Office workers who sign papers and take notes with a fountain pen want it within reach, ready to write, with no cap to find. This product is a desk pen stand: a heavy base with a swivelling socket, and the long-tailed fountain pen that belongs to it. The user sets the socket to a handy angle, and it stays there. The pen parks nib down and comes out with one hand while the base stays put. It fills itself from ordinary bottled ink, and the user can see when the ink runs low.

It is sold as an office gift, at a middle price but with the look of a dear one. It lives indoors on flat desks, among warm hands, ink and polishing cloths.

The maker is a pen works with its own moulding, lathe and plating shops. Its press cannot deep draw, and its moulds cannot release parallel cores.

| Need | Target or limit |
|---|---|
| Volume | 10,000 sets a year |
| Base on the desk | up to 190 × 90 mm |
| Stand with pen | 300 to 450 g; never tips, at any socket angle |
| Socket movement | full turn; at least 45° from upright toward the writer, 15° elsewhere |
| Socket hold | at least twice the moment of socket and pen |
| Side push at the socket's mouth, base held | 10 N, nothing bends |
| Drawing the pen | 1.5 N or less, without dragging the stand |
| Pen | up to 210 mm and 20 g |
| Ink | at least 0.9 mL, filled within 30 s |
| Finger torque, if the filler turns | 0.15 N m |
| Heavy writing | 5 N at the point |
| Parked over a weekend | writes at once |
| Half-full pen in a warm hand | does not drip |

---

**What the brief asks of the forces**

Socket and pen weigh about 33 g, centred some 71 mm from the pivot. Lying level they ask 0.033 × 9.81 × 71 = 23 N mm, so the swivel must hold at least 46. The whole set weighs 380 g. Without the pen, the stand presses on the desk with 3.6 N and slides on felt (friction 0.3) at about 1 N. That figure, more than the 1.5 N limit, governs how tightly the socket may grip the pen.

**A base heavy enough to leave alone**

1. The base is an acrylic block, 170 × 80 × 20 mm: 272 cm³ × 1.19 = 324 g before drilling. A steel plate would have to stay under 3.7 mm at this footprint to keep the set below 450 g, and the swivel needs 10.5 mm of depth below the surface.
2. The block is two cast sheets, 12 mm black over 8 mm clear. This gives the stepped hole simply: 12.5 mm through the top sheet, 4.5 mm through the bottom one. Moulding so thick a block would leave sinks.
3. The socket stands 45 mm from the block's centre, which leaves room to lay the pen down. At its lowest, with the notch facing diagonally forward, the centre of socket and pen hangs 7 mm outside the felt. That is 2 N mm of tipping moment against well over 100 from the block.

**A joint that stays where it is put**

4. A 5.5 mm ball is pressed up into a conical seat by a spring. A ball clamped between rigid parts would lose its grip after slight wear. This spring gives 66 N at 2.3 mm of compression, or 29 N/mm, so 0.1 mm of wear costs only 4%.
5. The seat touches the ball 25° above its equator, so 66 N becomes 66 / sin 25° = 156 N on the seat. With greased friction near 0.13, (156 + 66) × 2.75 × 0.13 gives about 80 N mm.
6. The neck stops against the cup's flared mouth at 23°. A notch lets it down to 68° on the writer's side.
7. The spring stands on a plug screwed home against the foot. The mounting screw pulls on this plug, so tightening it does not change the friction.
8. The ball stud is hardened 420 stainless. A 10 N push at the mouth puts 725 N mm on its M3 thread, about 540 MPa at the root if the collar carries nothing. Hardened 420 stands well over 1000 MPa; brass would yield.

**A socket that is also the cap**

9. A brass tube gives the look, and an LDPE liner inside it guides the pen and keeps it off the metal once parked. The grip's front lip lands on a sloping shoulder and shuts the nib into a small room of still air, 3.7 mm clear of the floor.
10. Two pads 8.12 mm apart hold the 8.2 mm lip. They should let go at 0.55 to 0.8 N, an estimate still to be tested.

**Filling without a longer pen**

11. A piston of 6.5 mm bore and 31 mm stroke sweeps 1.03 mL. A plunger fixed to the tail would end its filling stroke 31 mm out, making a 190 mm pen 221 mm long. Here the tail turns a nut, and the nut drives a keyed rod.
12. The nut's thread has a 6 mm lead and the tail rises 0.5 mm a turn, so the piston moves 5.5 mm a turn: 5.6 turns each way. The 0.5 mm thread alone would need 62.
13. A brass bush keys the rod and carries the tail. It is left-handed in the barrel, so forcing the piston against the front wall tightens it. Closing the tail drags it the other way, so that thread is greased and the bush is tightened by its flats.
14. The reservoir is clear blue polycarbonate. Six panes reach the barrel's surface and show the ink.

**Ink that comes when asked**

15. Ink follows a 0.12 mm groove to the nib's slit, which narrows from 0.15 to 0.03 mm at the point. Air enters over a weir 0.3 × 0.25 mm. With ink of 0.045 N/m wetting at 30°, it opens at 2 × 0.045 × cos 30° × (1/0.3 + 1/0.25) × 1000 = 570 Pa, or 58 mm of ink, against a column of about 32 mm.
16. Fifteen slots in the feed take up about 0.09 mL when the reservoir's air warms. A warm hand drives out an estimated 0.075 mL.

**How each family is made**

- Plates: cut from cast sheet, drilled, cemented, then milled, annealed and polished as one.
- Foot, cone, tube, stud, plug and bush: turned from bar, the visible ones gilded. The tube is drilled in steps, since the press cannot draw it.
- Grip, barrel, tail, feed (ABS), rod and pressure plate (acetal), drive nut (PC-ABS) and liner: injection moulded, so they need draft and even walls. In the model, grip and drive nut still have parallel lengths of bore, and the feed parallel slots: these must be drafted, or cut after moulding. The pen's fine 0.5 mm threads are cut afterwards; the steep ones of rod and nut are moulded.
- Reservoir: moulded, then reamed parallel and polished. The barrel is moulded over it.
- Piston seal: compression moulded EPDM.
- Nib: 0.38 mm hard stainless strip, laser cut, curved in a die, tipped; its tines are set by hand on a gauge foil.
- Felt and seal washer: die cut. The spring is coiled.
- Bought: M4 × 12 screw, wave washer, 20 mm washer, tipping pellets. Plasma etching of the feed is sent out.

**Assembly**

1. Cement the plates and finish them as one block.
2. Put the stud into the foot from below, then pressure plate and spring; screw the plug home.
3. Lock the cone on the stud, bond the tube, snap in the liner.
4. Set the foot on the block, notch to the writer; fit washers and screw from below, then the felt.
5. Cement the nut in the tail. Fit the greased seal and the bush to the rod, start the tail on the bush and let the rod into the nut.
6. Screw this unit into the barrel, tighten the bush by its flats and close the tail.
7. Press nib and feed into the grip and set the tines. Add the washer, screw the grip home, test the writing and flush.

**Check against the brief**

| Target | Verdict |
|---|---|
| Volume | not shown: no step needs a deep-drawing press, but some bores lack draft, and whether the moulds pay has to be costed |
| Base | met: 170 × 80 mm |
| Mass, tipping | met: 380 g; stable at the lowest angle |
| Movement | met: full turn, 68° and 23° |
| Hold | to be tested: about 80 against 46 N mm |
| 10 N push | to be tested: the stud has margin, the cup's rim must be worked out before release |
| Drawing the pen | missed: 0.6 to 0.9 N expected with the pen's weight, but tight sets can need 1.5 N or more and drag the stand until the wall behind the pads is softer |
| Pen | met: 190 mm, about 13 g |
| Ink, time | 1.03 mL, or 0.93 if the threads' timing costs half a lead, met; 11 turns in 30 s, to be tested |
| 0.15 N m | to be tested: the rod has little margin against buckling; its load at full torque has to be worked out, and its 2.5 mm flats thickened if they fall short |
| 5 N writing | to be tested: at the slit's root, taken as flat strip 5.3 mm wide, 5 × 7 / (5.3 × 0.38² / 6) = 274 MPa, well inside the 965 MPa or so at which hard 301 yields; the tip's weld is unproved |
| Weekend, warm hand | to be tested |
| Hands, ink, polishing cloths | not shown: the gilding's thickness and undercoat have to be set, then tried |
| Price | not costed |

**Weak spots still open**

- Swinging an upright socket by its mouth takes 80 / 78.6 = 1.0 N, close to what slides the stand. A second hand may be needed on a slick desk, so the pad needs a material with more grip than felt.
- The foot is not keyed to the block, so a loose screw lets the notch wander; a pin between them must be added.
- A nib put in crooked can brush the liner; the grip must key it, or the liner give it more room.

**A liner that can hold the pen too tightly**

The pads' 0.08 mm pinch is no larger than moulding scatter, so a tight set could need 1.5 N or more and drag the stand; in a loose one the pen rests by weight alone, which at 68° presses the lip home with just 0.013 × 9.81 × cos 68° = 0.05 N, while the long tail levers it aside. Before release the pads need a softer wall behind them than in the model that follows, so that a pinch well above the scatter gives the same hold. Wall and pinch have to be worked out together and tried in moulded liners: the shoulder, only 0.85 mm below the pads' middle, stiffens the 0.8 mm wall there, so thinning it may not be enough. The weekend test must then show that the lip stays shut, also at 68°.

design.py (build123d, millimetres) builds the pieces and their assembly, and ends with product, the parts list, where each made piece names the folder of its shop programs.

FILE: design.py
"""Desk pen stand: a black-on-clear block, a gilt socket on a sprung ball swivel, and a piston fountain pen."""
from math import acos, cos, degrees, radians, sin, tan

from build123d import *


PLAY, GLUE, DRAFT, DRILL_POINT = 0.2, 0.04, 0.55, 0.3  # running and cemented fits, mould draft, point per diameter
LEAD_IN, RUN_OUT, RUN_OUT_D = 0.4, 1.2, 3.3  # at the ends of threads

# Block
BLOCK_L, BLOCK_W, CORNER_R, EDGE = 170, 80, 0.8, 0.5
TOP_T, BOTTOM_T = 12, 8
PAD_T, PAD_INSET = 1, 1  # felt
BOSS_HOLE, SCREW_HOLE, CBORE_D, CBORE_H = 12.5, 4.5, 21, 5.3
SCREW_L, SCREW_HEAD = 12, (8, 3.1)  # ISO 7045 M4
WAVE_WASHER = 4.3, 9, 0.5  # DIN 137 M4; keeps the screw tight as the acrylic settles
WIDE_WASHER = 4.3, 20, 1.5  # wider than the boss's hole, so that it clamps solid acrylic
TOP_Z = PAD_T + BOTTOM_T + TOP_T

# Swivel; heights from the foot's underside
FOOT_X, FOOT_D, FOOT_RIM, FOOT_H, FLARE_H, FLARE_R = 45, 22.5, 0.6, 12.8, 4.6, 4
CUP_D, CUP_R, THROAT_D, NOTCH_W = 8.2, 0.6, 4.8, 3.175
BALL_D, BALL_Z, NECK_D, COLLAR_D, COLLAR_T = 5.5, 9.7, 3, 4.4, 0.5
RIM_TILT, NOTCH_TILT = 23, 68  # the stops: the neck lies along the flared mouth, or along the notch's floor
CUP_BORE, SEAT_ANGLE = 5.6, 25  # the greased ball wedges in a cone under the throat and slips at 80 N mm
STUD_M, STUD_L, NECK_R, BALL_FLAT = 3, 5.8, 0.5, 2.5
BOSS_D, BOSS_L, RELIEF_D, RELIEF_W = 12, 7, 6.6, 1.1
PLUG_M, PLUG_PITCH, PLUG_IN, PLUG_HEAD, PLUG_AF, MOUNT_M = 8, 1, 9.5, 3.5, 9.525, 4
POCKET_D, POCKET_Z = 5.2, -3  # the spring's seat in the plug
SPRING_D, SPRING_WIRE, SPRING_COILS, SPRING_FREE, SPRING_L = 5, 1, 5.5, 11.3, 9  # presses with 66 N
PLATE_D, PLATE_T, PILOT_D, PILOT_L = 5.3, 2, 2.7, 1.5  # pressure plate
PLATE_Z = POCKET_Z + SPRING_L
PLUG_HOLE = PLUG_M, 7, PLUG_IN + 1.5, PLUG_IN + 3  # thread, tap drill and their depths

# Socket; CONE_AT from the ball's centre, rows as (diameter, height over the seam)
CONE_AT, CONE_L, CONE_D, BREAK = 6.1, 9.5, 4.7, 0.15
TUBE_L, TUBE_D, MOUTH_D, MOUTH_R = 63, 8.5, 11.9, 0.5
TUBE_BORES = [(7, 0), (9.3, 19), (10.3, 33.5), (10.5, 38)]  # drilled in steps, as the press can't draw five diameters deep
RECESS_D, RECESS_Z, RECESS_W = 10.9, 47.5, 3  # the liner's feathered rim snaps in here, out of the nib's way
PEG_L, PEG_PLAY = 8, 0.05  # the cone's peg is bonded in the tube
LINER_OUT = [(7.2, 18.4), (8.85, 18.9), (9.15, 33.2), (10.05, 34.6), (10.45, 47.6), (10.85, 48.6), (RECESS_D, 50.3)]
LINER_IN = [(6.4, 19.3), (7.25, 19.8), (7.55, 34.55), (8.45, 35.35), (8.95, 48), (10.55, 50.3)]  # pocket, shoulder, guide, funnel
LINER_SEAT = 35  # here the grip's lip lands on the shoulder and shuts the nib in
PINCH, PINCH_Z, PINCH_R = 8.12, 36.2, 3  # two pads hold the lip with about 0.6 N if true to size; tight sets can drag the stand until the wall behind them is softer
TUBE_AT = CONE_AT + CONE_L
PEG_D = TUBE_BORES[0][0] - PEG_PLAY
STUD_HOLE = STUD_M, 2.5, STUD_L + 0.9, STUD_L + 1.8

# Pen; each _AT is measured from the nib's point
GRIP_AT, BARREL_AT, TAIL_AT, PEN_L = 12, 32, 104, 190
FINE, FINE_RELIEF = 0.5, (7.35, 1.1)  # pitch of the pen's threads, and their relief on the bush
NIB_D, NIB_W, NIB_SHOULDER, POINT_R, POINT_W, NIB_T, NIB_EDGE = 6, 6.5, 8, 2.5, 0.8, 0.38, 0.5
PELLET_D, PELLET_Y, TINES_AT = 1, 2.3, 0.75  # the round writing point
SLIT_W, SLIT_GAP, SLIT_L = 0.15, 0.03, 7.5  # one kerf wide at its root; the tines are set together at the point
NIB_IN, SHANK_EDGE, NIB_TIGHT = 8.5, 1.7, 0.04  # the shank leaves its die at NIB_D, and the feed wedges it
BITE, RING_W = 0.06, 0.6  # two ribs and a ring hold the feed by friction, and crush before they strain the grip
FEED_AT, FEED_IN, FEED_BORE, FEED_SEAT, HEEL_D, HEEL_AT = 2.5, 18.5, 5.75, 4.5, 2.8, 37.5
SLOTS, SLOT_AT, SLOT_WS = 15, 7.1, (0.45, 0.2)  # hold 0.09 mL of surplus ink nib down: the higher, the finer
FIN_T = 1.1  # thinner fins don't fill in the mould
SPINE_W, SPINE_Y, VENT_Y, CROSS_W = 1.1, 2, 1.8, 0.7  # air passes under the fins and rises behind them
WEIR_W, WEIR_L, AIR_W, HEEL_FLOOR = 0.3, 1.4, 0.8, 0.6  # the weir lets air in at a suction of 58 mm of ink, 32 above the point
INK_W, INK_DEPTH = 0.12, 0.5  # a capillary from the heel to the slit, open to every slot
BEAK_Y, BEAK_SLOPE, BEAK_TAPER = 2, 32, 16
LIP_D, LIP_T, WAIST_D, WAIST_Z, GRIP_D = 8.2, 0.7, 7.7, 2.2, 9.2
SPIGOT_M, SPIGOT_L, SPIGOT_CBORE, WALL_Z, WALL_T, WALL_HOLE = 7.5, 6.4, 7.8, 8, 1.5, 3.4
SEAL_WASHER = 4.2, 6.8, 2  # squeezed 20% when the grip is screwed home
BAND_D, BAND_L, RIBS, RIB_PITCH, RIB_DEPTH, RIB_R = 9.5, 8.7, 10, 0.75, 0.1, 0.4
FRONT_D, BARREL_D, BELLY, SEAM_D, SEAM = 9.9, 10.8, (44, 56), 10.4, 0.1
PANES, PANE_W, PANE_END, PANE_L = 6, 2, 13.5, 13
PANE_PROUD = 0.04  # the barrel's mould shuts on the panes
TANK_D, TANK_WAIST, TANK_L, STROKE = 8, 8.5, 40, 31  # the piston sweeps 1.03 mL
TANK_BORE = 6.5  # reamed and polished, as the mould can't draw a parallel core
SEAL_D, SEAL_WAIST, SEAL_L, SEAL_TIGHT = 6.9, 6.2, 5.5, 0.1  # the lips run in silicone grease
FLANGE_D, FLANGE_T, STEM_D, STEM_L, BARB_D, BARB_L = 6, 1, 3.1, 2.4, 4.6, 1.9  # the rod's head
ROD_D, ROD_FLATS, ROD_L, ROD_ROOT, ROD_PLAY, LEAD, GROOVE_W = 4.2, 2.5, 58, 3, 0.25, 6, 2
BUSH_M, BUSH_IN, BUSH_OUT, BUSH_BORE = 8, 9.5, 8, 6.6  # left-handed in the barrel, right-handed and greased in the tail
BUSH_COLLAR, BUSH_COLLAR_T = 9, 1.2  # seats on the barrel; the opened tail bares its spanner flats
GUIDE_D, GUIDE_L, GUIDE_BORE, GUIDE_T, GUIDE_PILOT = 6.8, 12, 5, 6, 3.3  # the bush's nose, whose slot keys the rod
NUT_AT, NUT_D, NUT_L, NUT_SHANK, NUT_IN, THREAD_Z, NUT_THREAD = 96, 6.4, 28, 6.9, 10, 1.6, 5.5
KEY_W, KEY_L = 1.4, 3  # two keys in the tail drive the nut
TAIL_ROWS, TIP_D = [(9.1, 17), (6.6, 37), (4.7, 57)], 2.4  # diameter, distance from the seam
TAIL_BORES = [(4.6, 37), (2.4, 58)]  # like the tank and the bush, it leaves the rod half a lead for the threads' timing
GRIP_L, BARREL_L, TAIL_L = BARREL_AT - GRIP_AT, TAIL_AT - BARREL_AT, PEN_L - TAIL_AT
GRIP_BORE, WEIR_AT = NIB_D - NIB_TIGHT, GRIP_AT + FEED_IN
BEAK = Plane(Pos(0, BEAK_Y, FEED_AT) * Rot(X=BEAK_SLOPE - 90))
TANK_Z = WALL_Z + WALL_T
FEED_END = BARREL_AT + TANK_Z - 2 * PLAY
ROD_AT = BARREL_AT + TANK_Z + STROKE + SEAL_L + FLANGE_T
NUT_BORE, NUT_SEAT = ROD_D + PLAY, NUT_AT + NUT_L - NUT_IN - TAIL_AT
GRIP_HOLE = SPIGOT_M, SPIGOT_M - FINE, SPIGOT_L + 0.6, WALL_Z
BUSH_HOLE = BUSH_M, BUSH_M - FINE, BUSH_IN + 0.8, BUSH_IN + 1.8
TAIL_HOLE = BUSH_M, BUSH_M - FINE, BUSH_OUT + 0.8, NUT_SEAT

NOTCH_HEADING, LEAN, LEAN_HEADING = 224, 20, 99
PEN_POINT, PEN_HEADING, NIB_ROLL, BARREL_ROLL = (-48.5, -27.2), 24.3, 37, 25


def half(*points):
    """A half section through (diameter, z) points, to revolve about Z."""
    with BuildSketch(Plane.XZ) as section:
        with BuildLine():
            Polyline([(d / 2, z) for d, z in points], close=True)
        make_face()
    return section.sketch


def tapped(m, drill, thread_depth, drill_depth):
    """Half section of a blind tapped hole that ends in the drill's point."""
    return half((0, 0), (m, 0), (m, thread_depth), (drill, thread_depth), (drill, drill_depth), (0, drill_depth + DRILL_POINT * drill))


def make_top_plate():
    with BuildPart() as plate:
        with BuildSketch():
            RectangleRounded(BLOCK_L, BLOCK_W, CORNER_R)
        extrude(amount=TOP_T)
        chamfer(plate.edges().group_by(Axis.Z)[-1], EDGE)
        with Locations((FOOT_X, 0, TOP_T)):
            Hole(BOSS_HOLE / 2)
    return plate.part


def make_bottom_plate():
    with BuildPart() as plate:
        with BuildSketch():
            RectangleRounded(BLOCK_L, BLOCK_W, CORNER_R)
        extrude(amount=BOTTOM_T)
        chamfer(plate.edges().group_by(Axis.Z)[0], EDGE)
        with Locations(Location((FOOT_X, 0, 0), (180, 0, 0))):
            CounterBoreHole(SCREW_HOLE / 2, CBORE_D / 2, CBORE_H)
    return plate.part


def make_pad():
    with BuildPart() as pad:
        with BuildSketch():
            RectangleRounded(BLOCK_L - 2 * PAD_INSET, BLOCK_W - 2 * PAD_INSET, CORNER_R)
            with Locations((FOOT_X, 0)):
                Circle(CBORE_D / 2, mode=Mode.SUBTRACT)
        extrude(amount=PAD_T)
    return pad.part


def cup_rows():
    """The cup's inside as (diameter, z): the seat, which touches the ball, the throat, and the mouth, which touches the neck."""
    seat, flare = radians(SEAT_ANGLE), radians(RIM_TILT)
    return [*((d, BALL_Z + (BALL_D - d * cos(seat)) / 2 / sin(seat)) for d in (CUP_BORE, THROAT_D)),
            (THROAT_D, BALL_Z + (THROAT_D * cos(flare) - NECK_D) / 2 / sin(flare)),
            (NECK_D / cos(flare) + 2 * (FOOT_H - BALL_Z) * tan(flare), FOOT_H)]


def make_foot():
    with BuildPart() as foot:
        with BuildSketch(Plane.XZ) as section:
            Polygon((0, 0), (FOOT_D / 2, 0), (FOOT_D / 2, FOOT_RIM), (CUP_D / 2, FLARE_H), (CUP_D / 2, FOOT_H), (0, FOOT_H), align=None)
            fillet(section.vertices().sort_by_distance((CUP_D / 2, FLARE_H))[0], FLARE_R)
            fillet(section.vertices().sort_by_distance((CUP_D / 2, FOOT_H))[0], CUP_R)
        revolve()
        Cylinder(BOSS_D / 2, BOSS_L, align=(Align.CENTER, Align.CENTER, Align.MAX))
        revolve(tapped(*PLUG_HOLE).moved(Pos(Z=-BOSS_L)), mode=Mode.SUBTRACT)
        revolve(half((0, 0), (CUP_BORE, 0), *cup_rows(), (0, FOOT_H)), mode=Mode.SUBTRACT)
        with BuildSketch(Plane(Pos(Z=BALL_Z) * Rot(Y=NOTCH_TILT))):  # the notch for the neck
            with Locations((NECK_D / 2 - NOTCH_W, 0)):
                SlotOverall(2 * NOTCH_W, NOTCH_W)
        extrude(amount=CUP_D, mode=Mode.SUBTRACT)
    return foot.part


def make_ball_stud():
    with BuildPart() as stud:
        Sphere(BALL_D / 2)
        revolve(half((0, 0), (NECK_D, 0), (NECK_D, CONE_AT - COLLAR_T), (COLLAR_D, CONE_AT - COLLAR_T), (COLLAR_D, CONE_AT),
                     (STUD_M, CONE_AT), (STUD_M, CONE_AT + STUD_L), (0, CONE_AT + STUD_L)))
        split(bisect_by=Plane.XY.offset(-BALL_FLAT))
        fillet(stud.faces().filter_by(GeomType.SPHERE).edges().sort_by(Axis.Z)[-1], NECK_R)
        chamfer(stud.edges().sort_by(Axis.Z)[-1], LEAD_IN)
    return stud.part


def make_pressure_plate():
    with BuildPart() as plate:
        revolve(half((0, -PILOT_L), (PILOT_D - 0.2, -PILOT_L), (PILOT_D, 0), (PLATE_D, 0), (PLATE_D - 0.1, PLATE_T), (0, PLATE_T)))
        with Locations((0, 0, BALL_Z - PLATE_Z)):
            Sphere(BALL_D / 2, mode=Mode.SUBTRACT)
    return plate.part


def make_spring():
    with BuildPart() as spring:
        with BuildSketch():
            Circle(SPRING_D / 2)
            Circle(SPRING_D / 2 - SPRING_WIRE, mode=Mode.SUBTRACT)
        extrude(amount=SPRING_L)
    return spring.part


def make_spring_plug():
    with BuildPart() as plug:
        with BuildSketch():
            RegularPolygon(PLUG_AF / 2, 6, major_radius=False)
        extrude(amount=-PLUG_HEAD)
        revolve(half((0, 0), (RELIEF_D, 0), (RELIEF_D, RELIEF_W), (PLUG_M, RELIEF_W), (PLUG_M, PLUG_IN), (0, PLUG_IN)))
        chamfer(plug.edges().sort_by(Axis.Z)[-1], LEAD_IN)
        with Locations((0, 0, PLUG_IN)):
            CounterBoreHole(MOUNT_M / 2, POCKET_D / 2, PLUG_IN - BOSS_L - POCKET_Z)
    return plug.part


def make_socket_cone():
    peg = CONE_L + PEG_L
    with BuildPart() as cone:
        revolve(half((0, 0), (CONE_D, 0), (TUBE_D, CONE_L), (PEG_D, CONE_L), (PEG_D, peg - 2 * LEAD_IN), (PEG_D - LEAD_IN, peg), (0, peg)))
        revolve(tapped(*STUD_HOLE), mode=Mode.SUBTRACT)
        Hole(RUN_OUT_D / 2, RUN_OUT)
    return cone.part


def tube_section():
    """The solid half section of the socket tube: one arc that swells to a parallel mouth with a round lip."""
    with BuildSketch(Plane.XZ) as section:
        with BuildLine():
            side = TangentArc((MOUTH_D / 2, TUBE_L), (TUBE_D / 2, BREAK), tangent=(0, -1))
            Polyline(side @ 1, (TUBE_D / 2 - BREAK, 0), (0, 0), (0, TUBE_L), side @ 0)
        make_face()
        fillet(section.vertices().sort_by_distance(side @ 0)[0], MOUTH_R)
    return section.sketch


def make_socket_tube():
    with BuildPart() as tube:
        revolve(tube_section())
        for d, z in TUBE_BORES:
            revolve(half((0, z - DRILL_POINT * d), (d, z), (d, TUBE_L), (0, TUBE_L)), mode=Mode.SUBTRACT)
        with Locations((0, 0, RECESS_Z + RECESS_W / 2)):
            Cylinder(RECESS_D / 2, RECESS_W, mode=Mode.SUBTRACT)
        chamfer(tube.edges().group_by(Axis.Z)[-1].sort_by(SortBy.RADIUS)[0], BREAK)
    return tube.part


def make_liner():
    with BuildPart() as liner:
        revolve(half((0, LINER_OUT[0][1]), *LINER_OUT, (0, LINER_OUT[-1][1])))
        with BuildPart(mode=Mode.SUBTRACT):
            revolve(half((0, LINER_IN[0][1]), *LINER_IN, (0, LINER_IN[-1][1])))
            with Locations((0, 0, PINCH_Z)), PolarLocations(PINCH / 2 + PINCH_R, 2, start_angle=90):
                Cylinder(PINCH_R, PINCH, rotation=(90, 0, 0), mode=Mode.SUBTRACT)
    return liner.part


def nib_body(inset=0):
    """The solid form that the nib is curved to, smaller by inset."""
    with BuildPart() as body:
        with BuildSketch(Plane.XZ):
            with BuildLine():
                back = ThreePointArc((POINT_R - inset, 0), (NIB_W / 2 - inset, NIB_SHOULDER), (NIB_D / 2 - inset, GRIP_AT))
                Polyline(back @ 1, (NIB_D / 2 - inset, GRIP_AT + NIB_IN), (0, GRIP_AT + NIB_IN), (0, 0), back @ 0)
            make_face()
        revolve()
    return body.part


def make_nib(gap=SLIT_GAP):
    end = GRIP_AT + NIB_IN
    with BuildPart() as nib:
        add(nib_body())
        add(nib_body(NIB_T), mode=Mode.SUBTRACT)
        with BuildSketch(Plane.YZ):  # behind the shoulders the edges are cut back to the shank
            Polygon((NIB_EDGE, 0), (NIB_W, 0), (NIB_W, end), (SHANK_EDGE, end), (SHANK_EDGE, GRIP_AT), (NIB_EDGE, GRIP_AT - 1), align=None)
        extrude(amount=NIB_W, both=True, mode=Mode.INTERSECT)
        with BuildSketch(Plane.XZ):
            Polygon((gap / 2, TINES_AT), ((POINT_W + gap) / 2, TINES_AT), (NIB_W, end - 2), (NIB_W, end), (0, end),
                    (0, SLIT_L), (SLIT_W / 2, SLIT_L), align=None)
            mirror(about=Plane.YZ)
        extrude(amount=-NIB_W, mode=Mode.INTERSECT)
    return nib.part


def make_tip():
    """What one tine carries of the hard pellet, which is welded across the point, slit and polished."""
    with BuildPart() as tip:
        Sphere(PELLET_D / 2)
        split(bisect_by=Plane.XY.offset(TINES_AT - PELLET_D / 2), keep=Keep.BOTTOM)
        split(bisect_by=Plane.YZ.offset(SLIT_GAP / 2))
    return tip.part


def make_feed():
    shank, ring, plug = GRIP_AT + NIB_IN, WEIR_AT + WEIR_L, FEED_SEAT - PLAY / 2
    rib = (GRIP_BORE + BITE) / 2 * sin(radians(45))
    slots = [SLOT_WS[0] + (SLOT_WS[1] - SLOT_WS[0]) * i / (SLOTS - 1) for i in range(SLOTS)] + [CROSS_W]
    vent_end = SLOT_AT + SLOTS * FIN_T + sum(slots)
    air = [(SPINE_Y, vent_end), (SPINE_Y, ring), (HEEL_FLOOR, HEEL_AT - 1), (HEEL_FLOOR, FEED_END)]
    ink = [(SPINE_Y + INK_DEPTH, FEED_AT + 1), (SPINE_Y - INK_DEPTH, SLOT_AT), *((y - INK_DEPTH, z) for y, z in air[1:])]
    with BuildPart() as feed:
        revolve(half((0, GRIP_AT), (GRIP_BORE - PLAY, GRIP_AT), (GRIP_BORE - PLAY, shank), (FEED_BORE - PLAY, WEIR_AT), (plug, WEIR_AT),
                     (FEED_SEAT + BITE, ring - RING_W), (FEED_SEAT + BITE, ring), (plug, ring + LEAD_IN), (plug, HEEL_AT - 1), (HEEL_D, HEEL_AT),
                     (HEEL_D, FEED_END), (0, FEED_END)))
        with Locations((0, SHANK_EDGE - PLAY / 2, 0)):  # the nib's bed
            Box(NIB_W, NIB_W, shank, align=(Align.CENTER, Align.MIN, Align.MIN), mode=Mode.SUBTRACT)
        add(nib_body(NIB_T))
        with BuildSketch(Plane.YZ):  # a block whose two corners stand out as crush ribs
            Polygon((0, GRIP_AT), (0, shank), (0.5 - rib, shank), (-rib, shank - 1), (-rib, GRIP_AT), align=None)
        extrude(amount=rib, both=True)
        split(bisect_by=Plane.XY.offset(FEED_AT))
        split(bisect_by=BEAK)
        for side in (-1, 1):  # the beak tapers under the tines
            split(bisect_by=Plane(Pos(side * POINT_W, 0, FEED_AT) * Rot(Y=side * (BEAK_TAPER - 90))))
        for i, width in enumerate(slots):
            with BuildSketch(Plane.XY.offset(SLOT_AT + i * FIN_T + sum(slots[:i]))):
                Circle(NIB_W)
                Rectangle(SPINE_W, 2 * SPINE_Y, mode=Mode.SUBTRACT)
            extrude(amount=width, mode=Mode.SUBTRACT)
        with Locations((0, -VENT_Y, 0)):
            Box(SPINE_W, NIB_W, vent_end, align=(Align.CENTER, Align.MAX, Align.MIN), mode=Mode.SUBTRACT)
        for width, floor in ((INK_W, ink), (WEIR_W, air[:2]), (AIR_W, air[1:])):
            with BuildSketch(Plane.YZ):
                Polygon(*floor, (NIB_W, floor[-1][1]), (NIB_W, floor[0][1]), align=None)
            extrude(amount=width / 2, both=True, mode=Mode.SUBTRACT)
    return feed.part


def make_grip():
    with BuildPart() as grip:
        with BuildSketch(Plane.XZ):
            with BuildLine():
                flare = TangentArc((WAIST_D / 2, WAIST_Z), (LIP_D / 2, LIP_T), tangent=(0, -1))
                swell = SagittaArc((GRIP_D / 2, GRIP_L), flare @ 0, 0.1)
                Polyline(flare @ 1, (LIP_D / 2, 0), (0, 0), (0, GRIP_L), swell @ 0)
            make_face()
        revolve()
        fillet(grip.edges().sort_by(Axis.Z)[0], 0.2)
        revolve(half((0, GRIP_L), (SPIGOT_M, GRIP_L), (SPIGOT_M, GRIP_L + SPIGOT_L), (0, GRIP_L + SPIGOT_L)))
        chamfer(grip.edges().sort_by(Axis.Z)[-1], LEAD_IN)
        revolve(half((0, 0), (GRIP_BORE, 0), (GRIP_BORE, NIB_IN), (FEED_BORE, FEED_IN), (0, FEED_IN)), mode=Mode.SUBTRACT)
        Hole(FEED_SEAT / 2)
    return grip.part


def make_seal_washer():
    return make_washer(*SEAL_WASHER)


def barrel_body(grow=0):
    """The solid form of the barrel: a ribbed band, then a belly between two arcs, which is larger by grow."""
    with BuildPart() as body:
        with BuildSketch(Plane.XZ):
            with BuildLine():
                front = TangentArc((BARREL_D / 2 + grow, BELLY[0]), (FRONT_D / 2 + grow, BAND_L + 0.3), tangent=(0, -1))
                rear = TangentArc((BARREL_D / 2 + grow, BELLY[1]), (SEAM_D / 2 + grow, BARREL_L), tangent=(0, 1))
                Line(front @ 0, rear @ 0)
                Polyline(front @ 1, (BAND_D / 2, BAND_L), (BAND_D / 2, 0.3), (GRIP_D / 2, 0), (0, 0), (0, BARREL_L), rear @ 1)
            make_face()
            with Locations((BAND_D / 2 + RIB_R - RIB_DEPTH, BAND_L / 2)), GridLocations(0, RIB_PITCH, 1, RIBS):
                Circle(RIB_R, mode=Mode.SUBTRACT)
        revolve()
    return body.part

def tank_body():
    """The reservoir's outside with its panes left tall, drafted both ways from their rear end."""
    with BuildPart() as body:
        revolve(half((0, 0), (TANK_D, 0), (TANK_WAIST, PANE_END), (TANK_D, TANK_L), (0, TANK_L)))
        with BuildSketch(Plane.XY.offset(PANE_END)):
            with PolarLocations(FRONT_D / 2, PANES):
                Rectangle(BARREL_D - TANK_D, PANE_W)
        extrude(amount=-PANE_L, taper=DRAFT)
    return body.part

def make_reservoir():
    with BuildPart() as reservoir:
        add(tank_body())
        with Locations((0, 0, -TANK_Z)):
            add(barrel_body(PANE_PROUD), mode=Mode.INTERSECT)
        Hole(TANK_BORE / 2)
        chamfer(reservoir.edges().group_by(Axis.Z)[-1].sort_by(SortBy.RADIUS)[0], (SEAL_D + 0.1 - TANK_BORE) / 2)  # leads the seal in
    return reservoir.part


def make_barrel(threads=True):
    m, core, thread_depth, _ = GRIP_HOLE
    with BuildPart() as barrel:
        add(barrel_body())
        chamfer(barrel.edges().sort_by(Axis.Z)[-1], SEAM)
        with Locations((0, 0, TANK_Z)):
            add(tank_body(), mode=Mode.SUBTRACT)
        revolve(half((0, 0), (core + PLAY, 0), (core, WALL_Z), (WALL_HOLE, WALL_Z), (WALL_HOLE, TANK_Z + TANK_L),
                     (GUIDE_D + PLAY, TANK_Z + TANK_L), (BUSH_HOLE[1], BARREL_L), (0, BARREL_L)), mode=Mode.SUBTRACT)
        if threads:
            Hole(m / 2, thread_depth)
            Hole(SPIGOT_CBORE / 2, RUN_OUT)
            revolve(tapped(*BUSH_HOLE).moved(Pos(Z=BARREL_L) * Rot(X=180)), mode=Mode.SUBTRACT)
    return barrel.part


def rod_head(tight=0):
    """Half section of the barbed head that carries the piston seal, thinner by tight."""
    z, stem, barb = -FLANGE_T - STEM_L, STEM_D - tight, BARB_D - tight
    return half((0, -FLANGE_T), (stem, -FLANGE_T), (stem, z), (barb, z), (barb, z - BARB_L / 2), (stem, z - BARB_L), (0, z - BARB_L))


def make_piston_seal():
    back, face = -FLANGE_T, -FLANGE_T - SEAL_L
    with BuildPart() as seal:
        revolve(half((0, face), (SEAL_WAIST, face), (SEAL_WAIST, back), (0, back)))
        with Locations((0, 0, face + 1), (0, 0, back - 1)):  # two round lips
            Torus(SEAL_D / 2 - 0.7, 0.7)
        revolve(rod_head(SEAL_TIGHT), mode=Mode.SUBTRACT)
    return seal.part


def thread_ridge(d, width, rise):
    """A helical ridge with 45 degree flanks, whose crest faces inward at diameter d."""
    with BuildPart() as ridge:
        with BuildLine():
            Helix(LEAD, rise, d / 2)
        with BuildSketch(Plane.XZ):
            with Locations((d / 2 + 0.5, 0)):
                Trapezoid(width + 2, 1, 45, rotation=90)
        sweep(is_frenet=True)
    return ridge.part


def make_piston_rod():
    groove = thread_ridge(ROD_ROOT, GROOVE_W, LEAD)
    with BuildPart() as rod:
        with BuildSketch():
            Circle(ROD_D / 2)
            Rectangle(ROD_FLATS, 2 * ROD_D, mode=Mode.INTERSECT)
        extrude(amount=ROD_L)
        for z in range(-LEAD, STROKE + 2 * LEAD, LEAD):
            add(groove.moved(Pos(Z=NUT_AT + THREAD_Z - ROD_AT + z)), mode=Mode.SUBTRACT)
        Cylinder(FLANGE_D / 2, FLANGE_T, align=(Align.CENTER, Align.CENTER, Align.MAX))
        revolve(rod_head())
    return rod.part


def make_drive_nut():
    with BuildPart() as nut:
        Cylinder(NUT_D / 2, NUT_L, align=(Align.CENTER, Align.CENTER, Align.MIN))
        with BuildSketch(Plane.XY.offset(NUT_L - NUT_IN)):  # the shank has the taper of its seat in the tail
            Circle(NUT_SHANK / 2)
        extrude(amount=NUT_IN, taper=DRAFT)
        revolve(half((0, 0), (NUT_BORE, 0), (NUT_BORE, THREAD_Z + NUT_THREAD), (NUT_BORE + 0.38, NUT_L), (0, NUT_L)), mode=Mode.SUBTRACT)
        with Locations((0, 0, THREAD_Z)):  # just under one turn, so that two straight cores can form it
            add(thread_ridge(ROD_ROOT + ROD_PLAY, GROOVE_W - PLAY, NUT_THREAD))
        with Locations((0, 0, NUT_L)):
            Box(KEY_W + PLAY, NUT_SHANK, 2 * KEY_L + PLAY, mode=Mode.SUBTRACT)
    return nut.part


def make_end_bush():
    (relief, gap), nose = FINE_RELIEF, -BUSH_IN - GUIDE_L
    with BuildPart() as bush:
        revolve(half((0, -BUSH_IN), (BUSH_M, -BUSH_IN), (BUSH_M, -gap), (relief, -gap), (relief, BUSH_COLLAR_T + gap),
                     (BUSH_M, BUSH_COLLAR_T + gap), (BUSH_M, BUSH_OUT), (0, BUSH_OUT)))
        chamfer([bush.edges().sort_by(Axis.Z)[i] for i in (0, -1)], LEAD_IN / 2)
        with BuildSketch():
            Circle(BUSH_COLLAR / 2)
            Rectangle(BUSH_M, BUSH_COLLAR, mode=Mode.INTERSECT)
        extrude(amount=BUSH_COLLAR_T)
        Cylinder(GUIDE_D / 2, -nose, align=(Align.CENTER, Align.CENTER, Align.MAX))
        for d, z in ((BUSH_BORE, 1 - BUSH_IN), (GUIDE_BORE, nose + GUIDE_T)):
            revolve(half((0, z - DRILL_POINT * d), (d, z), (d, BUSH_OUT), (0, BUSH_OUT)), mode=Mode.SUBTRACT)
        with BuildSketch():
            RectangleRounded(ROD_FLATS + PLAY, ROD_D + PLAY, 0.5)
            Circle(GUIDE_PILOT / 2)
        extrude(amount=nose, mode=Mode.SUBTRACT)
    return bush.part


def make_tail():
    room, depth = BUSH_COLLAR + PLAY, BUSH_COLLAR_T + PLAY
    with BuildPart() as tail:
        with BuildSketch(Plane.XZ):
            with BuildLine():
                side = Spline([(d / 2, z) for d, z in [(SEAM_D, 0), *TAIL_ROWS, (TIP_D, TAIL_L - TIP_D / 2)]])
                tip = RadiusArc((0, TAIL_L), side @ 1, TIP_D / 2)
                Polyline(tip @ 0, (0, 0), side @ 0)
            make_face()
        revolve()
        revolve(half((0, 0), (room, 0), (room, depth), (0, depth + DRILL_POINT * room)), mode=Mode.SUBTRACT)  # hides the bush's collar
        revolve(tapped(*TAIL_HOLE), mode=Mode.SUBTRACT)
        with BuildSketch(Plane.XY.offset(NUT_SEAT)):  # the nut's seat, with two keys left standing at its floor
            Circle((NUT_SHANK + GLUE) / 2)
        extrude(amount=NUT_IN, taper=DRAFT, mode=Mode.SUBTRACT)
        with Locations((0, 0, NUT_SEAT + NUT_IN)):
            Box(KEY_W, NUT_SHANK, 2 * KEY_L)
        revolve(half((0, 0), (NUT_BORE + 1, 0), *TAIL_BORES, (0, TAIL_BORES[-1][1])), mode=Mode.SUBTRACT)
    return tail.part


def make_mounting_screw():
    head_d, head_h = SCREW_HEAD
    with BuildPart() as screw:
        revolve(half((0, -SCREW_L), (MOUNT_M, -SCREW_L), (MOUNT_M, 0), (head_d, 0), (head_d, head_h), (0, head_h)))
        fillet(screw.edges().sort_by(Axis.Z)[-1], head_h / 2)
    return screw.part


def make_washer(bore, outside, thickness):
    with BuildPart() as washer:
        with BuildSketch():
            Circle(outside / 2)
            Circle(bore / 2, mode=Mode.SUBTRACT)
        extrude(amount=thickness)
    return washer.part


if __name__ == "__main__":
    foot = Pos(FOOT_X, 0, TOP_Z) * Rot(Z=NOTCH_HEADING)
    under = Pos(FOOT_X, 0, PAD_T + CBORE_H) * Rot(X=180)
    socket = Pos(FOOT_X, 0, TOP_Z + BALL_Z) * Rot(Z=LEAN_HEADING) * Rot(Y=LEAN)
    pen = Pos(*PEN_POINT, TOP_Z + BARREL_D / 2) * Rot(Z=PEN_HEADING) * Plane.YZ.location
    front, rear = pen * Rot(Z=NIB_ROLL), pen * Rot(Z=BARREL_ROLL)
    assembly = Compound(children=[
        Pos(Z=PAD_T + BOTTOM_T) * make_top_plate(),  # Top plate-1
        Pos(Z=PAD_T) * make_bottom_plate(),  # Bottom plate-1
        Pos(Z=0) * make_pad(),  # Pad-1
        foot * make_foot(),  # Foot-1
        foot * Pos(Z=PLATE_Z) * make_pressure_plate(),  # Pressure plate-1
        foot * Pos(Z=POCKET_Z) * make_spring(),  # Spring-1
        foot * Pos(Z=-BOSS_L) * make_spring_plug(),  # Spring plug-1
        under * make_washer(*WIDE_WASHER),  # Washer-1
        under * Pos(Z=WIDE_WASHER[2]) * make_washer(*WAVE_WASHER),  # Wave washer-1
        under * Pos(Z=WIDE_WASHER[2] + WAVE_WASHER[2]) * make_mounting_screw(),  # Mounting screw-1
        socket * make_ball_stud(),  # Ball stud-1
        socket * Pos(Z=CONE_AT) * make_socket_cone(),  # Socket cone-1
        socket * Pos(Z=TUBE_AT) * make_socket_tube(),  # Socket tube-1
        socket * Pos(Z=TUBE_AT) * make_liner(),  # Liner-1
        front * make_nib(),  # Nib-1
        *[front * Pos(0, PELLET_Y, PELLET_D / 2) * Rot(Z=side) * make_tip() for side in (0, 180)],  # Tip
        front * make_feed(),  # Feed-1
        front * Pos(Z=GRIP_AT) * make_grip(),  # Grip-1
        rear * Pos(Z=BARREL_AT + WALL_Z - SEAL_WASHER[2]) * make_seal_washer(),  # Seal washer-1
        rear * Pos(Z=BARREL_AT) * make_barrel(),  # Barrel-1
        rear * Pos(Z=BARREL_AT + TANK_Z) * make_reservoir(),  # Reservoir-1
        rear * Pos(Z=ROD_AT) * make_piston_seal(),  # Piston seal-1
        rear * Pos(Z=ROD_AT) * make_piston_rod(),  # Piston rod-1
        rear * Pos(Z=NUT_AT) * make_drive_nut(),  # Drive nut-1
        rear * Pos(Z=TAIL_AT) * make_end_bush(),  # End bush-1
        rear * Pos(Z=TAIL_AT) * make_tail(),  # Tail-1
    ])

    up, down, mouth, back = Vector(0, 0, 1), Vector(0, 0, -1), Plane(socket).z_dir, Plane(pen).z_dir
    way = socket.position + mouth * (TUBE_AT + LINER_SEAT - GRIP_AT) - pen.position
    about = way.cross(mouth - back).normalized()
    swing = back.cross(about).get_signed_angle(mouth.cross(about), about)
    pivot = pen.position + way / 2 + about.cross(way) / (2 * tan(radians(swing / 2)))
    turns, lift = 360 * STROKE / (LEAD - FINE), 70

    # The swivel turns sideways from rim to rim; in line with the notch it tilts from the rim to the notch's floor.
    ahead = Plane(foot).x_dir
    behind = mouth.get_angle(ahead) - 90
    in_line, side = (degrees(acos(cos(radians(a)) / cos(radians(behind)))) for a in (LEAN, RIM_TILT))
    tilt, turn = [behind - RIM_TILT, behind + NOTCH_TILT], [in_line - side, in_line + side]

    product = {
        "name": "Desk pen stand with swivel socket and fountain pen",
        "yearly": 10000,
        "pieces": {
            "Top plate": {"folder": "top_plate", "material": "acrylic", "finish": "#060606 plastic"},
            "Bottom plate": {"folder": "bottom_plate", "material": "acrylic", "finish": "clear"},
            "Pad": {"folder": "pad", "material": "felt", "finish": "black felt"},
            "Foot": {"folder": "foot", "material": "brass C360", "finish": "gold",
                     "threads": [{"male": False, "d": PLUG_M, "pitch": PLUG_PITCH, "from": [0, 0, -BOSS_L], "to": [0, 0, PLUG_HOLE[2] - BOSS_L]}]},
            "Pressure plate": {"folder": "pressure_plate", "material": "acetal (POM)", "finish": "black plastic"},
            "Spring": {"folder": "spring", "material": "spring steel", "finish": "steel"},
            "Spring plug": {"folder": "spring_plug", "material": "brass C360", "finish": "brass",
                            "threads": [{"male": True, "d": PLUG_M, "pitch": PLUG_PITCH, "from": [0, 0, 0], "to": [0, 0, PLUG_IN]},
                                        {"male": False, "d": MOUNT_M, "pitch": 0.7, "from": [0, 0, -PLUG_HEAD], "to": [0, 0, BOSS_L + POCKET_Z]}]},
            "Washer": {"bought": "fender washer 4.3 x 20 x 1.5", "material": "stainless steel 304", "finish": "stainless steel", "grams": 3.5},
            "Wave washer": {"bought": "DIN137 M4"},
            "Mounting screw": {"bought": "ISO7045 M4x12"},
            "Ball stud": {"folder": "ball_stud", "material": "stainless steel 420", "finish": "gold",
                          "threads": [{"male": True, "d": STUD_M, "pitch": 0.5, "from": [0, 0, CONE_AT], "to": [0, 0, CONE_AT + STUD_L]}]},
            "Socket cone": {"folder": "socket_cone", "material": "brass C360", "finish": "gold",
                            "threads": [{"male": False, "d": STUD_M, "pitch": 0.5, "from": [0, 0, 0], "to": [0, 0, STUD_HOLE[2]]}]},
            "Socket tube": {"folder": "socket_tube", "material": "brass C360", "finish": "gold"},
            "Liner": {"folder": "liner", "material": "LDPE", "finish": "black plastic", "flexible": True},
            "Nib": {"folder": "nib", "material": "stainless spring steel 301", "finish": "polished stainless steel", "set": True},
            "Tip": {"bought": "hard-alloy nib tipping pellet 1.0", "finish": "polished stainless steel"},
            "Feed": {"folder": "feed", "material": "ABS", "finish": "black plastic"},
            "Grip": {"folder": "grip", "material": "ABS", "finish": "#0c0c0d plastic",
                     "threads": [{"male": True, "d": SPIGOT_M, "pitch": FINE, "from": [0, 0, GRIP_L], "to": [0, 0, GRIP_L + SPIGOT_L]}]},
            "Seal washer": {"folder": "seal_washer", "material": "rubber EPDM", "finish": "black rubber"},
            "Barrel": {"folder": "barrel", "material": "ABS", "finish": "#0c0c0d plastic",
                       "threads": [{"male": False, "d": SPIGOT_M, "pitch": FINE, "from": [0, 0, RUN_OUT], "to": [0, 0, GRIP_HOLE[2]]},
                                   {"male": False, "d": BUSH_M, "pitch": FINE, "from": [0, 0, BARREL_L], "to": [0, 0, BARREL_L - BUSH_HOLE[2]]}]},
            "Reservoir": {"folder": "reservoir", "material": "PC", "finish": "clear #1590b8 plastic"},
            "Piston seal": {"folder": "piston_seal", "material": "rubber EPDM", "finish": "black rubber"},
            "Piston rod": {"folder": "piston_rod", "material": "acetal (POM)", "finish": "white plastic"},
            "Drive nut": {"folder": "drive_nut", "material": "PC-ABS", "finish": "black plastic"},
            "End bush": {"folder": "end_bush", "material": "brass C360", "finish": "brass",
                         "threads": [{"male": True, "d": BUSH_M, "pitch": FINE, "from": [0, 0, a], "to": [0, 0, b]}
                                     for a, b in ((0, -BUSH_IN), (BUSH_COLLAR_T, BUSH_OUT))]},
            "Tail": {"folder": "tail", "material": "ABS", "finish": "#0c0c0d plastic",
                     "threads": [{"male": False, "d": BUSH_M, "pitch": FINE, "from": [0, 0, BUSH_COLLAR_T + PLAY], "to": [0, 0, TAIL_HOLE[2]]}]},
        },
        "bodies": {
            "stand": ["Top plate-1"],
            "socket": ["Ball stud-1", "Socket cone-1", "Socket tube-1", "Liner-1"],
            "pen": ["Barrel-1", "Reservoir-1", "Grip-1", "Nib-1", "Tip-1", "Tip-2", "Feed-1", "Seal washer-1", "End bush-1"],
            "tail": ["Tail-1", "Drive nut-1"],
            "piston": ["Piston rod-1", "Piston seal-1"],
        },
        "joins": [
            ["Bottom plate-1", "Top plate-1", "glue"],
            ["Pad-1", "Bottom plate-1", "glue"],
            ["Ball stud-1", "Socket cone-1", "glue"],  # thread locker, or turning the socket would unscrew it
            ["Socket cone-1", "Socket tube-1", "glue"],  # retaining compound
            ["Tip-1", "Nib-1", "weld"], ["Tip-2", "Nib-1", "weld"],  # resistance weld
            ["Feed-1", "Grip-1", "press"], ["Nib-1", "Grip-1", "press"],  # both pull out for cleaning
            ["Barrel-1", "Reservoir-1", "overmould"],
            ["Tail-1", "Drive nut-1", "glue"],  # solvent cement, left to dry before the filler is built
            ["Liner-1", "Socket tube-1", "snap"], ["Piston seal-1", "Piston rod-1", "snap"],
        ],
        "joints": [
            # The ball tilts every way and spins freely; turn, tilt and lean, which has no stop
            {"name": "swivel", "type": "ball", "on": "stand", "moves": "socket", "at": socket.position, "axis": -ahead,
             "range": {"tilt": tilt, "lean": [-180, 180], "turn": turn}, "after": {"swivel.turn": in_line},
             "holds_by": ["Pressure plate-1", "Ball stud-1"]},
            {"name": "pen", "type": "turn-slide", "on": "socket", "moves": "pen", "at": pivot, "axis": mouth, "about": about,
             "range": {"slide": [0, lift], "turn": [0, swing]}, "loose": True, "after": {"pen.slide": lift}},
            # The tail rises on the bush as it drives the piston down, and screws tight on the barrel again.
            {"name": "fill", "type": "screw", "on": "pen", "moves": "tail", "at": pen.position + back * TAIL_AT, "axis": back, "pitch": FINE, "range": [0, turns],
             "holds_by": ["Piston seal-1", "Reservoir-1"]},
            # The rod's flats key it in the bush, with 4 degrees of play each way.
            {"name": "piston", "type": "slide", "on": "pen", "moves": "piston", "at": pen.position + back * ROD_AT, "axis": back, "range": [-STROKE, 0]},
        ],
        "couples": [{"follows": "piston", "drive": "fill", "ratio": (FINE - LEAD) / 360, "between": ["Piston rod-1", "Drive nut-1"]}],
        "stops": [{"joint": "swivel.tilt", "at": tilt[1], "between": ["Ball stud-1", "Foot-1"]},
                  {"joint": "swivel.tilt", "at": tilt[0], "between": ["Ball stud-1", "Foot-1"]},
                  {"joint": "swivel.turn", "at": turn[1], "between": ["Ball stud-1", "Foot-1"]},
                  {"joint": "swivel.turn", "at": turn[0], "between": ["Ball stud-1", "Foot-1"]},
                  {"joint": "fill", "at": 0, "between": ["Tail-1", "Barrel-1"]},
                  {"joint": "piston", "at": -STROKE, "between": ["Piston seal-1", "Barrel-1"]}],
        "springs": [{"copy": "Spring-1", "from": ["stand", foot.position + up * POCKET_Z], "to": ["stand", foot.position + up * PLATE_Z]}],
        "order": [
            {"put": ["Bottom plate-1"]},
            {"put": ["Top plate-1"], "from": up, "travel": 20},
            {"group": "holder", "steps": [
                {"put": ["Foot-1"]},
                {"put": ["Ball stud-1"], "turn": {"at": socket.position, "axis": mouth.cross(up).normalized(), "angle": LEAN}, "from": down, "travel": 25},
                {"put": ["Pressure plate-1"], "from": down, "travel": 15},
                {"put": ["Spring-1"], "from": down, "travel": 15},
                {"put": ["Spring plug-1"], "from": down, "travel": 15},
                {"put": ["Socket cone-1"], "from": mouth, "travel": 10},
                {"put": ["Socket tube-1"], "from": mouth, "travel": 20},
                {"put": ["Liner-1"], "from": mouth, "travel": 70}]},
            {"put": ["@holder"], "from": up, "travel": 20},
            {"put": ["Washer-1"], "from": down, "travel": 10},
            {"put": ["Wave washer-1"], "from": down, "travel": 10},
            {"put": ["Mounting screw-1"], "from": down, "travel": 20},
            {"put": ["Pad-1"], "from": down, "travel": 10},
            {"group": "fountain pen", "steps": [
                {"put": ["Reservoir-1"]},
                {"put": ["Barrel-1"], "from": back, "travel": 50},  # it is moulded in place
                {"group": "filler", "steps": [
                    {"put": ["Piston rod-1"]},
                    {"put": ["Piston seal-1"], "from": -back, "travel": 10},  # with silicone grease
                    {"put": ["End bush-1"], "from": back, "travel": 60},
                    {"group": "knob", "steps": [{"put": ["Tail-1"]}, {"put": ["Drive nut-1"], "from": -back, "travel": 25}]},
                    # The tail is started on the bush, and the rod let into the nut seven turns before it is home
                    {"put": ["@knob"], "from": back, "travel": 48, "lead": LEAD, "at": pen.position}]},
                {"put": ["@filler"], "from": back, "travel": 40},  # with the tail opened, a 1 mm spanner tightens the bush
                {"put": ["Seal washer-1"], "from": -back, "travel": 15},
                {"group": "front end", "steps": [
                    {"put": ["Grip-1"]},
                    {"group": "point", "steps": [
                        {"put": ["Nib-1"]},
                        *[{"put": [tip], "from": -back, "travel": 5} for tip in ("Tip-1", "Tip-2")],  # one pellet, slit after welding
                        {"put": ["Feed-1"], "from": -Plane(front).y_dir, "travel": 10}]},
                    {"put": ["@point"], "from": -back, "travel": 35}]},  # then the tines are set under a magnifier
                {"put": ["@front end"], "from": -back, "travel": 15}]},
            {"put": ["@fountain pen"], "from": mouth, "travel": lift},  # laid on the block, past the leaning socket
        ],
        "show": [
            {"move": {"pen.slide": lift}, "seconds": 0.6},
            {"move": {"pen.turn": swing}, "seconds": 0.8},
            {"move": {"fill": turns}, "seconds": 0.6},
            {"move": {"fill": 0}, "seconds": 0.6},
            {"move": {"pen.slide": 0}, "seconds": 0.7},
            {"move": {"swivel.lean": 150}, "seconds": 0.7},
            {"move": {"swivel.lean": 0, "swivel.turn": in_line}, "seconds": 0.7},
            {"move": {"swivel.tilt": tilt[1]}, "seconds": 1},
            {"move": {"swivel.tilt": 55}, "seconds": 0.7},
        ],
        "spec": {"grams": 380,
                 "loads": [{"joint": "fill", "newton_metres": 0.15},  # two fingers' full torque on the tail
                           {"on": "Nib-1", "newtons": 5, "way": Plane(front).y_dir, "at": (front * Pos(0, POINT_R, 0.3)).position}],  # heavy writing
                 "work": [{"drive": "fill", "by": "finger", "out": "piston", "travel": STROKE, "newtons": 6}],
                 # The liquid is water-based ink, which the piston pumps for filling and capillaries draw for writing
                 "flows": [{"of": "water", "bar": 0.1, "in": pen.position + back * (ROD_AT - STROKE), "bore": FEED_SEAT / 2 - SPINE_Y,
                            "out": (front * Pos(0, -VENT_Y - SPINE_W / 2, GRIP_AT + 1)).position}]},  # over the weir to the vent
    }
